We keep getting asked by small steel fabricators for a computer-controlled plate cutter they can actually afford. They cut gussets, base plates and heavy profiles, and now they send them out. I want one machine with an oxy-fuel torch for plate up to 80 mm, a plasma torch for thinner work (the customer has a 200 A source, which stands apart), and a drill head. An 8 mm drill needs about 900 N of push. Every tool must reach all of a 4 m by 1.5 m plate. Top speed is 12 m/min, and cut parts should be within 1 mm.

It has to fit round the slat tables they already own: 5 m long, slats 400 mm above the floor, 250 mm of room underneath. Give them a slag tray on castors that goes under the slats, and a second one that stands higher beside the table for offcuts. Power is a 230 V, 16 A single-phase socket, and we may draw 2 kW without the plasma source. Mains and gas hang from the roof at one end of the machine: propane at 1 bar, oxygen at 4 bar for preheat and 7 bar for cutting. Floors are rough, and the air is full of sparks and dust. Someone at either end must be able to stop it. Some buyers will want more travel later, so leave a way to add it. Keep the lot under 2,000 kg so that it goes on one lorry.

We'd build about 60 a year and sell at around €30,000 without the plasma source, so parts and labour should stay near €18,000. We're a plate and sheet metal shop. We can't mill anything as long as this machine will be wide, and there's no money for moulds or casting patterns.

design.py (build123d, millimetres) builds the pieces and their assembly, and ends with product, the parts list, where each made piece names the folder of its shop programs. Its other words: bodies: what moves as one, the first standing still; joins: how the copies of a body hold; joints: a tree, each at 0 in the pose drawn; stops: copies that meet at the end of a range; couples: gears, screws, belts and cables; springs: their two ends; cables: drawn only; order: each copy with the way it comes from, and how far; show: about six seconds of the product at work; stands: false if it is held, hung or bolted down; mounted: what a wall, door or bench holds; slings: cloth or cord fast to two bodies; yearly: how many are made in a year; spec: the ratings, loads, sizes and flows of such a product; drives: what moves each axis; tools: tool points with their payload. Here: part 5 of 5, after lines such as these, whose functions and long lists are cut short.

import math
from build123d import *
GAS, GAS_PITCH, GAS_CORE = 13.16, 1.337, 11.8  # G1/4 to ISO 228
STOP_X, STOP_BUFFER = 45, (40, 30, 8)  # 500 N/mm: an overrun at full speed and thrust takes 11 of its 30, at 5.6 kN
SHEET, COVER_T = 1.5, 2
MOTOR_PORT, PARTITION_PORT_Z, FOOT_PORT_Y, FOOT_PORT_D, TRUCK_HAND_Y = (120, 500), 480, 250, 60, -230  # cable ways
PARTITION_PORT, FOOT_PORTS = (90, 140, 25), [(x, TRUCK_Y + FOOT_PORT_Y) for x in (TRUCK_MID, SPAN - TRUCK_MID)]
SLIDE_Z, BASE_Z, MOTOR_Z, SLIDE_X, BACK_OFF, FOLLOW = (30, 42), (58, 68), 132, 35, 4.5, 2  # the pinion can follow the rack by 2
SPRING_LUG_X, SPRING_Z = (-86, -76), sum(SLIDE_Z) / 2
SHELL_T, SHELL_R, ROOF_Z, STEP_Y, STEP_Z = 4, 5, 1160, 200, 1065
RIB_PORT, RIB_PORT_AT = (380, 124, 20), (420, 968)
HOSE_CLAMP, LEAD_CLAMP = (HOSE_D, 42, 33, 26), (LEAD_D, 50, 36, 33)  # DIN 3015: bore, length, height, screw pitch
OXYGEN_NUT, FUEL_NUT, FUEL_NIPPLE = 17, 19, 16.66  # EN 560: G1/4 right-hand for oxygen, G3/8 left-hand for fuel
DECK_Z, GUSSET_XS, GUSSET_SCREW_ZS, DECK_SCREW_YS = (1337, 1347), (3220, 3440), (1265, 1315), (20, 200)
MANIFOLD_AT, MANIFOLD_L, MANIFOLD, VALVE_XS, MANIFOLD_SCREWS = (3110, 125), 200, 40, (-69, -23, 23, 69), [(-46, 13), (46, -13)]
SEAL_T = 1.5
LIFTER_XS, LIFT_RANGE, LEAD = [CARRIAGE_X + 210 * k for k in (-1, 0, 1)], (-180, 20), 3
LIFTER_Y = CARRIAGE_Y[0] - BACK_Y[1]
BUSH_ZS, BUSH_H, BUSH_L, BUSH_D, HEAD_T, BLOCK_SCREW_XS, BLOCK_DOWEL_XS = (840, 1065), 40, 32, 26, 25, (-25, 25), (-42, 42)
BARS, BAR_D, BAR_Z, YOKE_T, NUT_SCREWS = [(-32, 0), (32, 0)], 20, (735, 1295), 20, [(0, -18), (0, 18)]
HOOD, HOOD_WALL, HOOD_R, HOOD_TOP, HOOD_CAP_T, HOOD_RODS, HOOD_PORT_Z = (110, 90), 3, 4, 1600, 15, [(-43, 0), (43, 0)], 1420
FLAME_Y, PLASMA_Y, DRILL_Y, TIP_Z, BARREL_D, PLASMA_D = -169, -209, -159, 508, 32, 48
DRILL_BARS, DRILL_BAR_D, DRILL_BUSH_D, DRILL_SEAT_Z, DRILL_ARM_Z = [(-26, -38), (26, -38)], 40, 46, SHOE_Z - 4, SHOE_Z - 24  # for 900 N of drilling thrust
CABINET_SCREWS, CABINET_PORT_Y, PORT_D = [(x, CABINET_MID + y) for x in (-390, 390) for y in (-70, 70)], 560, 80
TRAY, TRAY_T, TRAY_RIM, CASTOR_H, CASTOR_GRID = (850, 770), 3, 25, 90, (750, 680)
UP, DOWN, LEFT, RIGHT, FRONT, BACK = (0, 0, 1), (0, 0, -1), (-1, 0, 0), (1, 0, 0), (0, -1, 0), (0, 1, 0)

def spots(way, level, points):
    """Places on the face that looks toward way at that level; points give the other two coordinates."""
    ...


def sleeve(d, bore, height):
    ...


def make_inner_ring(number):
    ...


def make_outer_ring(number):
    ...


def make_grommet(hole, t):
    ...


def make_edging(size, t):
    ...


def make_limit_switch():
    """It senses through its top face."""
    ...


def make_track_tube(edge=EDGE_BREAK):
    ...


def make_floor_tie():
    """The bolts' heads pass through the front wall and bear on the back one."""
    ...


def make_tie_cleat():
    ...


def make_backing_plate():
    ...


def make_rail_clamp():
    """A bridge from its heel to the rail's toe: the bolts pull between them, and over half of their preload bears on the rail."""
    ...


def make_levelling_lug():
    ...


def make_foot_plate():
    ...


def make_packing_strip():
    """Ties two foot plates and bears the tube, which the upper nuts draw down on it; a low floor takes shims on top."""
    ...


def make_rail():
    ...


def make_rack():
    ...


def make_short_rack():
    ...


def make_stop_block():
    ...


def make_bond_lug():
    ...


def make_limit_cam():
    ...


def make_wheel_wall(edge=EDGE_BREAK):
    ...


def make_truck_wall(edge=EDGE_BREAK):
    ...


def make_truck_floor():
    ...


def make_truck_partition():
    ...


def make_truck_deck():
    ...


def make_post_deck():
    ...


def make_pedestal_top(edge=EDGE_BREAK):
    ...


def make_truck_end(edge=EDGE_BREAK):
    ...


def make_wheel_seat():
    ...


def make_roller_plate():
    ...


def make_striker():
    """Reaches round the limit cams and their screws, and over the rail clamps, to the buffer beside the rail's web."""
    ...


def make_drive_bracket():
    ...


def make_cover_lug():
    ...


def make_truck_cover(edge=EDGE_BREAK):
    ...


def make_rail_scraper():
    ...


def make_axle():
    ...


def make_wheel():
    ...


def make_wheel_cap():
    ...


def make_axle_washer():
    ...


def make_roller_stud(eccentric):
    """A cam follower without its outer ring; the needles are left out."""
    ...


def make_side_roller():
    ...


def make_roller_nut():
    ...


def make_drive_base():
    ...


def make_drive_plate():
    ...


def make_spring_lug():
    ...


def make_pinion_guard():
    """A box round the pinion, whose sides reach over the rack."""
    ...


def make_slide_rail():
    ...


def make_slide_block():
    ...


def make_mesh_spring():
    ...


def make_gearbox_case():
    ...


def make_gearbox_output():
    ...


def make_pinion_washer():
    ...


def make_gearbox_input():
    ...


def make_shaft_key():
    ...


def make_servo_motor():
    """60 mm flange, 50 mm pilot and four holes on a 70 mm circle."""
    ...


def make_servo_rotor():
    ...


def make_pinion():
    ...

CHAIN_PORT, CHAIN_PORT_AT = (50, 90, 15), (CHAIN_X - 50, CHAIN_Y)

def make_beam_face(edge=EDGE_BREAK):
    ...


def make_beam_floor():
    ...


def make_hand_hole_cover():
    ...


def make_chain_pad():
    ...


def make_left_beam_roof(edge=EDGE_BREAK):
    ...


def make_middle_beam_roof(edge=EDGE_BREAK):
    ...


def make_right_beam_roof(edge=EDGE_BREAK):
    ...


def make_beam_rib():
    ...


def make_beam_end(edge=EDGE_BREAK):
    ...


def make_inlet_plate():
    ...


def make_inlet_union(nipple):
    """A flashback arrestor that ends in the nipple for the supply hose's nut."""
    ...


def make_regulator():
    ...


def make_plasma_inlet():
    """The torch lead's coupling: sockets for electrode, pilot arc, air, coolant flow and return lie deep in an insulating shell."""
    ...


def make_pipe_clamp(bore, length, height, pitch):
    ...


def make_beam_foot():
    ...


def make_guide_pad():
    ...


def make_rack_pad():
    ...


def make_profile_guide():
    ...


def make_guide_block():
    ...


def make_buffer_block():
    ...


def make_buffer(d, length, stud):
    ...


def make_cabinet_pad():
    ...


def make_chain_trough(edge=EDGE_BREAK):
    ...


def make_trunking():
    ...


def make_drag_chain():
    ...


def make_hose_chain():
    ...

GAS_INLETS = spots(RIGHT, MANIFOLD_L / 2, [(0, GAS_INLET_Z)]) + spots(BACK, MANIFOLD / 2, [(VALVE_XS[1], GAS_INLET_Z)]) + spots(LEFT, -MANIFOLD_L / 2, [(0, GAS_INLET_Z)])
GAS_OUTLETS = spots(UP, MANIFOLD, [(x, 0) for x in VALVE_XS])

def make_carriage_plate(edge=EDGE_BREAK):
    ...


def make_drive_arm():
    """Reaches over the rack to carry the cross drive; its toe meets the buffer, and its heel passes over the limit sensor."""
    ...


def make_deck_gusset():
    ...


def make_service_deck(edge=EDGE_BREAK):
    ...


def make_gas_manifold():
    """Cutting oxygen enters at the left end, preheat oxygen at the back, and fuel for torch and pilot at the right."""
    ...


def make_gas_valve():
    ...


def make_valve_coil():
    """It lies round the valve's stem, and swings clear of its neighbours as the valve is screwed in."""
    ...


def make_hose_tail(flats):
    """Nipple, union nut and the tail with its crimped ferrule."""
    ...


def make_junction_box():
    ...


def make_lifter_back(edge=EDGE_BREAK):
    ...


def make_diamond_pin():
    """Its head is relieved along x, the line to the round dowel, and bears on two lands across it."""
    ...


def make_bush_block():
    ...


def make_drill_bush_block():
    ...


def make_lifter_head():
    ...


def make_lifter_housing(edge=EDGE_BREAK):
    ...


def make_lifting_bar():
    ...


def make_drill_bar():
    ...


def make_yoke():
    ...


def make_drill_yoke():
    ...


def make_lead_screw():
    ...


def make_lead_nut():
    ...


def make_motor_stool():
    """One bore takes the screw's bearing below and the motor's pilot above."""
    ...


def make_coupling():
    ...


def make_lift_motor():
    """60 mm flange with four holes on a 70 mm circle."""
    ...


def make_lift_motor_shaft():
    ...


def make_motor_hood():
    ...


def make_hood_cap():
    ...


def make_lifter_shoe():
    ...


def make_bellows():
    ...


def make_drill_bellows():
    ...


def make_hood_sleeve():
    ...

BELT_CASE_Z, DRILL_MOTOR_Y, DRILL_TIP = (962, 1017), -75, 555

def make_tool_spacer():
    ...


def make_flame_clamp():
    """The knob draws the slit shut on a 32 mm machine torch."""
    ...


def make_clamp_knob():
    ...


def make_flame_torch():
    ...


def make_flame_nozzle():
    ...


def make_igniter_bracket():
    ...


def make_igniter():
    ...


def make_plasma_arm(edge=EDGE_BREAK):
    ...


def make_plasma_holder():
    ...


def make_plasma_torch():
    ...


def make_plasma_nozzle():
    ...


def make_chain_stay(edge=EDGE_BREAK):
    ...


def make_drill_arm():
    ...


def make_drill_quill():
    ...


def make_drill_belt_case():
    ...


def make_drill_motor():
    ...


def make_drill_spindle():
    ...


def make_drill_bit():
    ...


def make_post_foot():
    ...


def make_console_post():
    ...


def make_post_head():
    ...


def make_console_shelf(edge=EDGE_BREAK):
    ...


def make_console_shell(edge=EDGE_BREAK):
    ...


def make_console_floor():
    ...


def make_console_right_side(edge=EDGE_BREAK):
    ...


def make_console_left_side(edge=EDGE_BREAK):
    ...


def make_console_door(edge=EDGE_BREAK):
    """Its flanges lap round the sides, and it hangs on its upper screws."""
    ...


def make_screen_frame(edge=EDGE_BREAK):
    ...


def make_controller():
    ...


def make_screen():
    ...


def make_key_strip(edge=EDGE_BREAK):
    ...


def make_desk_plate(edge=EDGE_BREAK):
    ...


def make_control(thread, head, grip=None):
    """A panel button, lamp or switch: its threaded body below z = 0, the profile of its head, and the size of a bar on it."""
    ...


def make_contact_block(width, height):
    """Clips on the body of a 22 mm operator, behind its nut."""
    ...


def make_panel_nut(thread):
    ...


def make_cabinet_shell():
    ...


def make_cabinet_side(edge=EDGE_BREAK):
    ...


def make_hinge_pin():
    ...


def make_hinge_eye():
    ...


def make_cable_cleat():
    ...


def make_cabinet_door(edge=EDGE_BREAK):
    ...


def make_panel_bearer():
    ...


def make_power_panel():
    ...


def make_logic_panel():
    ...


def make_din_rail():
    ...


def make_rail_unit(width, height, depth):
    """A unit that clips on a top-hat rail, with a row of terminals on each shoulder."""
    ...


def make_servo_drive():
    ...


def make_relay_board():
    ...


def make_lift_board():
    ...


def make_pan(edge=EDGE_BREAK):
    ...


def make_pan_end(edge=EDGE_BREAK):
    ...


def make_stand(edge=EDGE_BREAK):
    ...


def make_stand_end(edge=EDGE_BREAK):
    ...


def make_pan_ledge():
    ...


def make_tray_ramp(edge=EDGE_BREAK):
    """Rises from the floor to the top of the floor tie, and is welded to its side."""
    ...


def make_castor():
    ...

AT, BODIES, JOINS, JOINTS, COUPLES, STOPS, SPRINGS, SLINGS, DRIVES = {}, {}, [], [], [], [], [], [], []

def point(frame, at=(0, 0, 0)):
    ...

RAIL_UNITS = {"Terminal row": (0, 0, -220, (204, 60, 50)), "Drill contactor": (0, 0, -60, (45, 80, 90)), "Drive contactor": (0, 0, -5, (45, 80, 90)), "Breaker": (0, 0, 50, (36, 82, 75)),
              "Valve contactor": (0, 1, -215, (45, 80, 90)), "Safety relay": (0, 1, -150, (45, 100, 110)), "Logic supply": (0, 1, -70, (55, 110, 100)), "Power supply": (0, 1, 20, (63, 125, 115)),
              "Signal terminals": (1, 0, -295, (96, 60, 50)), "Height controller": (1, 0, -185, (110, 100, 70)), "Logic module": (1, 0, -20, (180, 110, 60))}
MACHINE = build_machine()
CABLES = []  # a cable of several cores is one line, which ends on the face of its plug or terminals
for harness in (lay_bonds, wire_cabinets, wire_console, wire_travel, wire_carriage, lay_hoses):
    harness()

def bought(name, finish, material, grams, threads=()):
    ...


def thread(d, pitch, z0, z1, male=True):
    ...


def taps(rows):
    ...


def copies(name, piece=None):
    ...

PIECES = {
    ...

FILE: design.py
    "Valve contactor": bought("three-pole contactor 18 A with mirror contact, coil 24 V 3 W, with rail clip", "light grey plastic", "PC V0", 360),
    "Breaker": bought("earth-leakage circuit breaker 230 V C16 30 mA, with rail clip", "white plastic", "PC V0", 200),
    "Safety relay": bought("emergency stop relay 24 V 2 W, monitored manual reset, three instant safety contacts, two delayed by 0.5 s and one signal contact, with rail clip", "yellow plastic", "PC V0", 300),
    "Logic supply": bought("power supply 230 V to 24 V and 12 V, 55 W, with rail clip", "aluminium", "PC V0", 380),
    "Power supply": bought("power supply 230 V to 24 V, 240 W, with rail clip", "aluminium", "PC V0", 1000),
    "Signal terminals": bought("row of two-tier terminals, 10 A, with rail clip", "grey plastic", "PC V0", 220),
    "Height controller": bought("arc voltage height controller 24 V 5 W, with rail clip", "dark grey plastic", "PC V0", 400),
    "Logic module": bought("motion and I/O module 24 V 8 W, with rail clip", "dark grey plastic", "PC V0", 600),
    "Servo drive": bought("servo drive 230 V 400 W, 8.5 A peak", "dark grey plastic", "PC V0", 900),
    "Earth lug": bought("serrated ring terminal M5", "brass", "brass", 0.8),
    "Castor": bought("swivel castor 64 with M10 stem", "zinc steel", "steel", 380, [thread(10, 1.5, CASTOR_H, CASTOR_H + 16)]),
    "Mains plug": bought("keyed mains inlet plug 22 with locking ring, 230 V 20 A, two poles and leading earth", "black plastic", "PA6 V0", 35, [thread(22, 1, 0, -12)]),
    "Sensor grommet": bought("rubber grommet 12", "black rubber", "rubber", 1),
    "Wall grommet": bought("rubber grommet 40 for a 10 wall", "black rubber", "rubber", 6),
    "Floor grommet": bought("rubber grommet 30", "black rubber", "rubber", 3),
    "Beam grommet": bought("rubber grommet 60", "black rubber", "rubber", 6),
    "Chain port edging": bought("rubber grommet strip for a 4 edge", "black rubber", "rubber", 14),
    "Sealing washer": bought("copper washer DIN 7603 A for G1/4", "copper", "copper", 1.2),
    "Stop button block": bought("stop switch block 24 V 3 A, two NC contacts, with clip", "black plastic", "PA6 V0", 30),
    "Main switch block": bought("rotary main switch block 230 V 25 A, two poles, with clip", "black plastic", "PA6 V0", 90),
    "Source socket": bought("keyed panel socket 22, eight poles", "black plastic", "PA6 V0", 25, [thread(22, 1, 0, -12)]),
    "Rib edging": bought("silicone grommet strip for a 6 edge, 975 long", "black rubber", "silicone", 36),
    "Partition edging": bought("silicone grommet strip for a 6 edge, 415 long", "black rubber", "silicone", 15),
}
PIECES["Lifter head"]["threads"] = taps([(spots(UP, HEAD_T, HOOD_RODS), 5, 14)])
PIECES["Drive plate"]["threads"] = taps([(spots(LEFT, -SLIDE_X, [(0, SPRING_Z)]), 8, 13)])

if __name__ == "__main__":
    assembly = Compound(children=[
        *copies("Track tube", make_track_tube()),  # Track tube
        *copies("Levelling lug", make_levelling_lug()),  # Levelling lug
        *copies("Backing plate", make_backing_plate()),  # Backing plate
        *copies("Foot plate", make_foot_plate()),  # Foot plate
        *copies("Packing strip", make_packing_strip()),  # Packing strip
        *copies("Floor tie", make_floor_tie()),  # Floor tie
        *copies("Tray ramp", make_tray_ramp()),  # Tray ramp
        *copies("Rail clamp", make_rail_clamp()),  # Rail clamp
        *copies("Limit cam", make_limit_cam()),  # Limit cam
        *copies("Wheel cap", make_wheel_cap()),  # Wheel cap
        *copies("Axle washer", make_axle_washer()),  # Axle washer
        *copies("Stop block", make_stop_block()),  # Stop block
        *copies("Tie cleat", make_tie_cleat()),  # Tie cleat
        *copies("Rack", make_rack()),  # Rack
        *copies("Short rack", make_short_rack()),  # Short rack
        *copies("Pinion", make_pinion()),  # Pinion
        *copies("Axle", make_axle()),  # Axle
        *copies("Striker", make_striker()),  # Striker
        *copies("Wheel", make_wheel()),  # Wheel
        *copies("Wheel wall", make_wheel_wall()),  # Wheel wall
        *copies("Truck wall", make_truck_wall()),  # Truck wall
        *copies("Wheel seat", make_wheel_seat()),  # Wheel seat
        *copies("Truck floor", make_truck_floor()),  # Truck floor
        *copies("Truck partition", make_truck_partition()),  # Truck partition
        *copies("Truck deck", make_truck_deck()),  # Truck deck
        *copies("Post deck", make_post_deck()),  # Post deck
        *copies("Pedestal top", make_pedestal_top()),  # Pedestal top
        *copies("Truck end", make_truck_end()),  # Truck end
        *copies("Cover lug", make_cover_lug()),  # Cover lug
        *copies("Roller plate", make_roller_plate()),  # Roller plate
        *copies("Drive bracket", make_drive_bracket()),  # Drive bracket
        *copies("Beam floor", make_beam_floor()),  # Beam floor
        *copies("Beam face", make_beam_face()),  # Beam face
        *copies("Beam rib", make_beam_rib()),  # Beam rib
        *copies("Left beam roof", make_left_beam_roof()),  # Left beam roof
        *copies("Middle beam roof", make_middle_beam_roof()),  # Middle beam roof
        *copies("Right beam roof", make_right_beam_roof()),  # Right beam roof
        *copies("Beam end", make_beam_end()),  # Beam end
        *copies("Beam foot", make_beam_foot()),  # Beam foot
        *copies("Buffer block", make_buffer_block()),  # Buffer block
        *copies("Cabinet pad", make_cabinet_pad()),  # Cabinet pad
        *copies("Chain trough", make_chain_trough()),  # Chain trough
        *copies("Chain pad", make_chain_pad()),  # Chain pad
        *copies("Hand hole cover", make_hand_hole_cover()),  # Hand hole cover
        *copies("Console post", make_console_post()),  # Console post
        *copies("Post foot", make_post_foot()),  # Post foot
        *copies("Post head", make_post_head()),  # Post head
        *copies("Console shelf", make_console_shelf()),  # Console shelf
        *copies("Guide pad", make_guide_pad()),  # Guide pad
        *copies("Rack pad", make_rack_pad()),  # Rack pad
        *copies("Inlet plate", make_inlet_plate()),  # Inlet plate
        *copies("Chain stay", make_chain_stay()),  # Chain stay
        *copies("Pan", make_pan()),  # Pan
        *copies("Pan end", make_pan_end()),  # Pan end
        *copies("Stand", make_stand()),  # Stand
        *copies("Stand end", make_stand_end()),  # Stand end
        *copies("Pan ledge", make_pan_ledge()),  # Pan ledge
        *copies("Drive base", make_drive_base()),  # Drive base
        *copies("Drive plate", make_drive_plate()),  # Drive plate
        *copies("Spring lug", make_spring_lug()),  # Spring lug
        *copies("Drive arm", make_drive_arm()),  # Drive arm
        *copies("Coupling", make_coupling()),  # Coupling
        *copies("Yoke", make_yoke()),  # Yoke
        *copies("Drill yoke", make_drill_yoke()),  # Drill yoke
        *copies("Mesh spring", make_mesh_spring()),  # Mesh spring
        *copies("Truck cover", make_truck_cover()),  # Truck cover
        *copies("Pinion guard", make_pinion_guard()),  # Pinion guard
        *copies("Console shell", make_console_shell()),  # Console shell
        *copies("Console floor", make_console_floor()),  # Console floor
        *copies("Console left side", make_console_left_side()),  # Console left side
        *copies("Console right side", make_console_right_side()),  # Console right side
        *copies("Console door", make_console_door()),  # Console door
        *copies("Desk plate", make_desk_plate()),  # Desk plate
        *copies("Cabinet shell", make_cabinet_shell()),  # Cabinet shell
        *copies("Cabinet side", make_cabinet_side()),  # Cabinet side
        *copies("Cabinet door", make_cabinet_door()),  # Cabinet door
        *copies("Panel bearer", make_panel_bearer()),  # Panel bearer
        *copies("Power panel", make_power_panel()),  # Power panel
        *copies("Logic panel", make_logic_panel()),  # Logic panel
        *copies("Carriage plate", make_carriage_plate()),  # Carriage plate
        *copies("Bush block", make_bush_block()),  # Bush block
        *copies("Drill bush block", make_drill_bush_block()),  # Drill bush block
        *copies("Lifter head", make_lifter_head()),  # Lifter head
        *copies("Motor hood", make_motor_hood()),  # Motor hood
        *copies("Lifter housing", make_lifter_housing()),  # Lifter housing
        *copies("Deck gusset", make_deck_gusset()),  # Deck gusset
        *copies("Service deck", make_service_deck()),  # Service deck
        *copies("Lifter back", make_lifter_back()),  # Lifter back
        *copies("Motor stool", make_motor_stool()),  # Motor stool
        *copies("Hood cap", make_hood_cap()),  # Hood cap
        *copies("Lifter shoe", make_lifter_shoe()),  # Lifter shoe
        *copies("Tool spacer", make_tool_spacer()),  # Tool spacer
        *copies("Flame clamp", make_flame_clamp()),  # Flame clamp
        *copies("Igniter bracket", make_igniter_bracket()),  # Igniter bracket
        *copies("Plasma arm", make_plasma_arm()),  # Plasma arm
        *copies("Drill arm", make_drill_arm()),  # Drill arm
        *copies("Screen frame", make_screen_frame()),  # Screen frame
        *copies("Rail scraper", make_rail_scraper()),  # Rail scraper
        *copies("Key strip", make_key_strip()),  # Key strip
        *copies("Lifting bar", make_lifting_bar()),  # Lifting bar
        *copies("Drill bar", make_drill_bar()),  # Drill bar
        *copies("Gas manifold", make_gas_manifold()),  # Gas manifold
        *copies("Relay board", make_relay_board()),  # Relay board
        *copies("Lift board", make_lift_board()),  # Lift board
        *copies("Rail", make_rail()),  # Rail
        *copies("Slide rail", make_slide_rail()),  # Slide rail
        *copies("Slide block", make_slide_block()),  # Slide block
        *copies("Gearbox", make_gearbox_case()),  # Gearbox
        *copies("Gearbox output", make_gearbox_output()),  # Gearbox output
        *copies("Gearbox input", make_gearbox_input()),  # Gearbox input
        *copies("Servo motor", make_servo_motor()),  # Servo motor
        *copies("Servo rotor", make_servo_rotor()),  # Servo rotor
        *copies("Pinion washer", make_pinion_washer()),  # Pinion washer
        *copies("Shaft key", make_shaft_key()),  # Shaft key
        *copies("Spring washer", sleeve(24, 8.4, 2)),  # Spring washer
        *copies("Limit switch", make_limit_switch()),  # Limit switch
        *copies("Profile guide", make_profile_guide()),  # Profile guide
        *copies("Guide block", make_guide_block()),  # Guide block
        *copies("Buffer", make_buffer(*STOP_BUFFER)),  # Buffer
        *copies("Track buffer", make_buffer(*STOP_BUFFER)),  # Track buffer
        *copies("Inlet union", make_inlet_union(GAS)),  # Inlet union
        *copies("Fuel inlet", make_inlet_union(FUEL_NIPPLE)),  # Fuel inlet
        *copies("Oxygen regulator", make_regulator()),  # Oxygen regulator
        *copies("Fuel regulator", make_regulator()),  # Fuel regulator
        *copies("Hose clamp", make_pipe_clamp(*HOSE_CLAMP)),  # Hose clamp
        *copies("Lead clamp", make_pipe_clamp(*LEAD_CLAMP)),  # Lead clamp
        *copies("Plasma inlet", make_plasma_inlet()),  # Plasma inlet
        *copies("Bond lug", make_bond_lug()),  # Bond lug
        *copies("Hinge pin", make_hinge_pin()),  # Hinge pin
        *copies("Hinge eye", make_hinge_eye()),  # Hinge eye
        *copies("Cable cleat", make_cable_cleat()),  # Cable cleat
        *copies("Cable trunking", make_trunking()),  # Cable trunking
        *copies("Drag chain", make_drag_chain()),  # Drag chain
        *copies("Hose chain", make_hose_chain()),  # Hose chain
        *copies("Gas valve", make_gas_valve()),  # Gas valve
        *copies("Valve coil", make_valve_coil()),  # Valve coil
        *copies("Hose tail", make_hose_tail(OXYGEN_NUT)),  # Hose tail
        *copies("Fuel tail", make_hose_tail(FUEL_NUT)),  # Fuel tail
        *copies("Junction box", make_junction_box()),  # Junction box
        *copies("Guide bush", sleeve(BUSH_D, BAR_D + 0.05, BUSH_L)),  # Guide bush
        *copies("Drill bush", sleeve(DRILL_BUSH_D, DRILL_BAR_D + 0.05, BUSH_L)),  # Drill bush
        *copies("Lead screw", make_lead_screw()),  # Lead screw
        *copies("Lead nut", make_lead_nut()),  # Lead nut
        *copies("Lift motor", make_lift_motor()),  # Lift motor
        *copies("Lift motor shaft", make_lift_motor_shaft()),  # Lift motor shaft
        *copies("Feed motor", make_lift_motor()),  # Feed motor
        *copies("Feed motor shaft", make_lift_motor_shaft()),  # Feed motor shaft
        *copies("Hood grommet", make_grommet(20, HOOD_WALL)),  # Hood grommet
        *copies("Console grommet", make_grommet(40, SHEET)),  # Console grommet
        *copies("Cabinet grommet", make_grommet(PORT_D, SHEET)),  # Cabinet grommet
        *copies("Bellows", make_bellows()),  # Bellows
        *copies("Drill bellows", make_drill_bellows()),  # Drill bellows
        *copies("Hood sleeve", make_hood_sleeve()),  # Hood sleeve
        *copies("Flame torch", make_flame_torch()),  # Flame torch
        *copies("Flame nozzle", make_flame_nozzle()),  # Flame nozzle
        *copies("Clamp knob", make_clamp_knob()),  # Clamp knob
        *copies("Igniter", make_igniter()),  # Igniter
        *copies("Plasma holder", make_plasma_holder()),  # Plasma holder
        *copies("Plasma torch", make_plasma_torch()),  # Plasma torch
        *copies("Plasma nozzle", make_plasma_nozzle()),  # Plasma nozzle
        *copies("Drill quill", make_drill_quill()),  # Drill quill
        *copies("Drill belt case", make_drill_belt_case()),  # Drill belt case
        *copies("Drill motor", make_drill_motor()),  # Drill motor
        *copies("Drill spindle", make_drill_spindle()),  # Drill spindle
        *copies("Drill bit", make_drill_bit()),  # Drill bit
        *copies("Controller", make_controller()),  # Controller
        *copies("Screen", make_screen()),  # Screen
        *copies("Stop button", make_control(22, [(30, 0), (30, 10), (20, 10), (20, 16), (40, 16), (40, 25), (30, 30)])),  # Stop button
        *copies("Key switch", make_control(22, [(38, 0), (38, 4), (28, 6), (28, 14)], (3, 22, 18))),  # Key switch
        *copies("Power lamp", make_control(16, [(24, 0), (24, 4), (18, 5), (14, 11)])),  # Power lamp
        *copies("Selector", make_control(16, [(23, 0), (23, 7)], (6, 20, 10))),  # Selector
        *copies("Function button", make_control(12, [(17, 0), (17, 3), (11, 3), (11, 6)])),  # Function button
        *copies("Start button", make_control(16, [(24, 0), (24, 5), (18, 5), (18, 8)])),  # Start button
        *copies("Reset button", make_control(16, [(24, 0), (24, 5), (18, 5), (18, 8)])),  # Reset button
        *copies("Trim knob", make_control(12, [(20, 0), (20, 3), (15, 4), (13, 18)])),  # Trim knob
        *copies("Joystick", make_control(22, [(46, 0), (46, 4), (30, 12), (10, 22), (10, 48), (17, 52), (17, 70), (10, 74)])),  # Joystick
        *copies("Toggle switch", make_control(12, [(15, 0), (15, 3), (9, 3), (9, 8), (4, 8), (6, 23)])),  # Toggle switch
        *copies("Lift switch", make_control(12, [(15, 0), (15, 2)], (20, 28, 6))),  # Lift switch
        *copies("Pilot lamp", make_control(12, [(14, 0), (14, 2), (8, 3), (5, 6)])),  # Pilot lamp
        *copies("Main switch", make_control(22, [(60, 0), (60, 6), (44, 8), (44, 18)], (12, 56, 18))),  # Main switch
        *copies("Panel nut M12", make_panel_nut(12)),  # Panel nut M12
        *copies("Panel nut M16", make_panel_nut(16)),  # Panel nut M16
        *copies("Panel nut M22", make_panel_nut(22)),  # Panel nut M22
        *copies("Top hat rail", make_din_rail()),  # Top hat rail
        *copies("Terminal row", make_rail_unit(*RAIL_UNITS["Terminal row"][3])),  # Terminal row
        *copies("Drill contactor", make_rail_unit(*RAIL_UNITS["Drill contactor"][3])),  # Drill contactor
        *copies("Drive contactor", make_rail_unit(*RAIL_UNITS["Drive contactor"][3])),  # Drive contactor
        *copies("Valve contactor", make_rail_unit(*RAIL_UNITS["Valve contactor"][3])),  # Valve contactor
        *copies("Breaker", make_rail_unit(*RAIL_UNITS["Breaker"][3])),  # Breaker
        *copies("Safety relay", make_rail_unit(*RAIL_UNITS["Safety relay"][3])),  # Safety relay
        *copies("Logic supply", make_rail_unit(*RAIL_UNITS["Logic supply"][3])),  # Logic supply
        *copies("Power supply", make_rail_unit(*RAIL_UNITS["Power supply"][3])),  # Power supply
        *copies("Signal terminals", make_rail_unit(*RAIL_UNITS["Signal terminals"][3])),  # Signal terminals
        *copies("Height controller", make_rail_unit(*RAIL_UNITS["Height controller"][3])),  # Height controller
        *copies("Logic module", make_rail_unit(*RAIL_UNITS["Logic module"][3])),  # Logic module
        *copies("Servo drive", make_servo_drive()),  # Servo drive
        *copies("Earth lug", sleeve(12, 5.3, 1)),  # Earth lug
        *copies("Castor", make_castor()),  # Castor
        *copies("Mains plug", make_control(22, [(32, 0), (32, 3), (28, 3), (28, 18)])),  # Mains plug
        *copies("Sensor grommet", make_grommet(12, SHELL_T)),  # Sensor grommet
        *copies("Wall grommet", make_grommet(40, 10)),  # Wall grommet
        *copies("Floor grommet", make_grommet(30, 6)),  # Floor grommet
        *copies("Beam grommet", make_grommet(FOOT_PORT_D, SHELL_T)),  # Beam grommet
        *copies("Chain port edging", make_edging(CHAIN_PORT, SHELL_T)),  # Chain port edging
        *copies("Sealing washer", sleeve(17, 13.3, SEAL_T)),  # Sealing washer
        *copies("Stop button block", make_contact_block(30, 40)),  # Stop button block
        *copies("Main switch block", make_contact_block(45, 45)),  # Main switch block
        *copies("Source socket", make_control(22, [(30, 0), (30, 3), (24, 3), (24, 16)])),  # Source socket
        *copies("Rib edging", make_edging(RIB_PORT, 6)),  # Rib edging
        *copies("Partition edging", make_edging(PARTITION_PORT, 6)),  # Partition edging
        *copies("Wheel bearing", make_outer_ring("6205")),  # Wheel bearing
        *copies("Wheel bearing inner ring", make_inner_ring("6205")),  # Wheel bearing inner ring
        *copies("Side roller", make_side_roller()),  # Side roller
        *copies("Eccentric roller", make_side_roller()),  # Eccentric roller
        *copies("Side roller stud", make_roller_stud(False)),  # Side roller stud
        *copies("Eccentric roller stud", make_roller_stud(True)),  # Eccentric roller stud
        *copies("Roller nut", make_roller_nut()),  # Roller nut
        *copies("Screw bearing", make_outer_ring("6200")),  # Screw bearing
        *copies("Screw bearing inner ring", make_inner_ring("6200")),  # Screw bearing inner ring
        *copies("Levelling nut"),  # Levelling nut
        *copies("Levelling screw"),  # Levelling screw
        *copies("Clamp bolt"),  # Clamp bolt
        *copies("Adjusting screw"),  # Adjusting screw
        *copies("Long rack screw"),  # Long rack screw
        *copies("Stop screw"),  # Stop screw
        *copies("Cam screw"),  # Cam screw
        *copies("Slide rail screw"),  # Slide rail screw
        *copies("Slide block screw"),  # Slide block screw
        *copies("Gearbox screw"),  # Gearbox screw
        *copies("Pinion screw"),  # Pinion screw
        *copies("Servo screw"),  # Servo screw
        *copies("Spring rod"),  # Spring rod
        *copies("Spring nut"),  # Spring nut
        *copies("Spring lug screw"),  # Spring lug screw
        *copies("Mesh nut"),  # Mesh nut
        *copies("Axle screw"),  # Axle screw
        *copies("Wheel cap screw"),  # Wheel cap screw
        *copies("Axle end screw"),  # Axle end screw
        *copies("Jack screw"),  # Jack screw
        *copies("Adjusting nut"),  # Adjusting nut
        *copies("Tie bolt"),  # Tie bolt
        *copies("Scraper screw"),  # Scraper screw
        *copies("Drive base screw"),  # Drive base screw
        *copies("Cover screw"),  # Cover screw
        *copies("Switch screw"),  # Switch screw
        *copies("Block screw"),  # Block screw
        *copies("Bar screw"),  # Bar screw
        *copies("Lead nut screw"),  # Lead nut screw
        *copies("Bearing nut"),  # Bearing nut
        *copies("Lift motor screw"),  # Lift motor screw
        *copies("Block dowel"),  # Block dowel

        *copies("Diamond pin", make_diamond_pin()),  # Diamond pin
        *copies("Drill bar screw"),  # Drill bar screw
        *copies("Coupling screw"),  # Coupling screw
        *copies("Hood rod"),  # Hood rod
        *copies("Hood nut"),  # Hood nut
        *copies("Stay screw"),  # Stay screw
        *copies("Igniter screw"),  # Igniter screw
        *copies("Flame arm screw"),  # Flame arm screw
        *copies("Holder screw"),  # Holder screw
        *copies("Torch screw"),  # Torch screw
        *copies("Plasma arm screw"),  # Plasma arm screw
        *copies("Drill arm screw"),  # Drill arm screw
        *copies("Clinch nut"),  # Clinch nut
        *copies("Controller screw"),  # Controller screw
        *copies("Strip screw"),  # Strip screw
        *copies("Strip nut"),  # Strip nut
        *copies("Panel screw"),  # Panel screw
        *copies("Servo drive screw"),  # Servo drive screw
        *copies("Earth screw"),  # Earth screw
        *copies("Board standoff"),  # Board standoff
        *copies("Board screw"),  # Board screw
        *copies("Foot dowel"),  # Foot dowel
        *copies("Foot screw"),  # Foot screw
        *copies("Guide screw"),  # Guide screw
        *copies("Cross rack screw"),  # Cross rack screw
        *copies("Valve gland"),  # Valve gland
        *copies("Bond screw"),  # Bond screw
        *copies("Inlet screw"),  # Inlet screw
        *copies("Hose clamp screw"),  # Hose clamp screw
        *copies("Arm screw"),  # Arm screw
        *copies("Manifold screw"),  # Manifold screw
        *copies("Deck screw"),  # Deck screw
        *copies("Lifter screw"),  # Lifter screw
        *copies("Chain screw"),  # Chain screw
        *copies("Cabinet screw"),  # Cabinet screw
        *copies("Post bolt"),  # Post bolt
        *copies("Shelf bolt"),  # Shelf bolt
        *copies("Trough screw"),  # Trough screw
        *copies("Bracket screw"),  # Bracket screw
        *copies("Castor nut"),  # Castor nut
        *copies("Earth nut"),  # Earth nut
    ])

product = {
    "name": "CNC gantry plasma and flame cutting machine",
    "yearly": 60,
    "pieces": PIECES, "bodies": BODIES, "joins": JOINS, "joints": JOINTS, "stops": STOPS, "couples": COUPLES,
    "springs": SPRINGS, "slings": SLINGS, "drives": DRIVES, "order": MACHINE.steps,
    # All supplies come from the hall's hanging loops to the beam's left end. Gas hoses and torch lead stay outside beam and cabinets; the valves' leads leave by a sealed gland.
    # 230 V, 16 A: inlet plug, terminal row, main switch, earth-leakage breaker; from there the logic supply and the contactors of drives and drill.
    # Earth: from the terminal row to a stud of its own on the beam and on each cabinet's shell, panel and door; the drill's cable carries it to the carriage deck.
    #   16 mm2 leads bond the carriage to the beam, and the beam to the stud on the track, where table and plasma source are earthed too; the second hangs with the hall's supplies.
    # 230 V, 9 A behind the drive contactor: the power supply and three servo drives, 8.5 A peak each. A 4 x 1 mm2 motor cable and an encoder cable run
    #   from each drive through the beam to the main truck, the far truck, and by the left drag chain to the carriage.
    # 230 V, 3 A behind the drill contactor: drill motor with its own thermal cut-out, by the left chain and the junction box.
    # 24 V, 10 A from the power supply, through the valve contactor, whose coil it feeds too: the three shut-off valves at the gas inlets, lift board (8 A fuse, three H-bridges,
    #   3.2 A peak each, two lifts at a time) and relay board (3.15 A fuse; three torch valves, pilot valve with igniter, arc start, drill contactor);
    #   one multicore from each board to the junction box.
    # 24 V, 2.3 A from the logic supply: safety relay, logic module, height controller, and the console, which has no mains, by the data cable in the post.
    # The logic module reads six travel sensors by their own leads, and six lift sensors, the drill feed's encoder and the collision switch by a multicore from the
    #   junction box. It commands the servo drives, locks out drilling during fast travel and fast travel during drilling, and switches each board's own 24 V back to that board's inputs. The controller reads the console's controls.
    # The plasma source stands apart. The torch's lead set (electrode, pilot arc, air, coolant flow and return in one sleeve) ends in the plasma inlet;
    #   the source socket has a pair each for arc start, divided arc voltage, arc transfer and interlock.
    # Three stop buttons lie in series at the safety relay. Its instant contacts drop the contactors of valves and drill, and so the lifts too, and open the source's interlock;
    #   its signal contact makes the logic module brake the travel axes and clear every other output, and a delayed contact drops the drive contactor after 0.5 s. It pulls in only on the reset button, and nothing runs again until Start. There are no brakes or cabinet fans.
    "cables": CABLES,
    "tools": [{"on": "Flame nozzle-1", "at": [LIFTER_XS[0], LIFTER_Y + FLAME_Y, TIP_Z], "payload_kg": 12},
              {"on": "Plasma nozzle-1", "at": [LIFTER_XS[1], LIFTER_Y + PLASMA_Y, TIP_Z], "payload_kg": 12},
              {"on": "Drill bit-1", "at": [LIFTER_XS[2], LIFTER_Y + DRILL_Y, DRILL_TIP], "payload_kg": 1}],
    "mounted": [f"Foot plate-{k + 1}" for k in range(len(AT["Foot plate"]))], "stands": False,
    "show": [{"move": {"long travel": 750, "cross travel": -700}, "seconds": 1},
             {"move": {"drill lift": -150, "spindle": 1440}, "seconds": 0.6},
             {"move": {"drill lift": 0, "spindle": 2880, "plasma lift": -170}, "seconds": 0.6},
             {"move": {"cross travel": -250}, "seconds": 0.7},
             {"move": {"long travel": 1300}, "seconds": 0.7},
             {"move": {"plasma lift": 0, "flame lift": -170}, "seconds": 0.6},
             {"move": {"long travel": 800, "cross travel": -600}, "seconds": 0.9},
             {"move": {"flame lift": 0}, "seconds": 0.4},
             {"move": {"long travel": 0, "cross travel": 0}, "seconds": 0.9}],
    "spec": {"grams": 1810000, "volts": 230, "watts": 2000, "hot": {"Igniter-1": 150},
             "loads": [{"on": "Drill bit-1", "newtons": 900, "way": UP}],  # an 8 mm drill in mild steel at 0.1 mm a turn
             "flows": [{"of": gas, "bar": bar, "in": point(Pos(*MANIFOLD_AT, DECK_Z[1]) * inlet, (0, 0, 40)), "out": point(Pos(*MANIFOLD_AT, DECK_Z[1]) * outlet, (0, 0, 105)), "bore": 4}
                       for gas, bar, inlet, outlet in zip(("propane", "oxygen", "oxygen"), (1, 4, 7), GAS_INLETS, GAS_OUTLETS[2::-1])]},
}
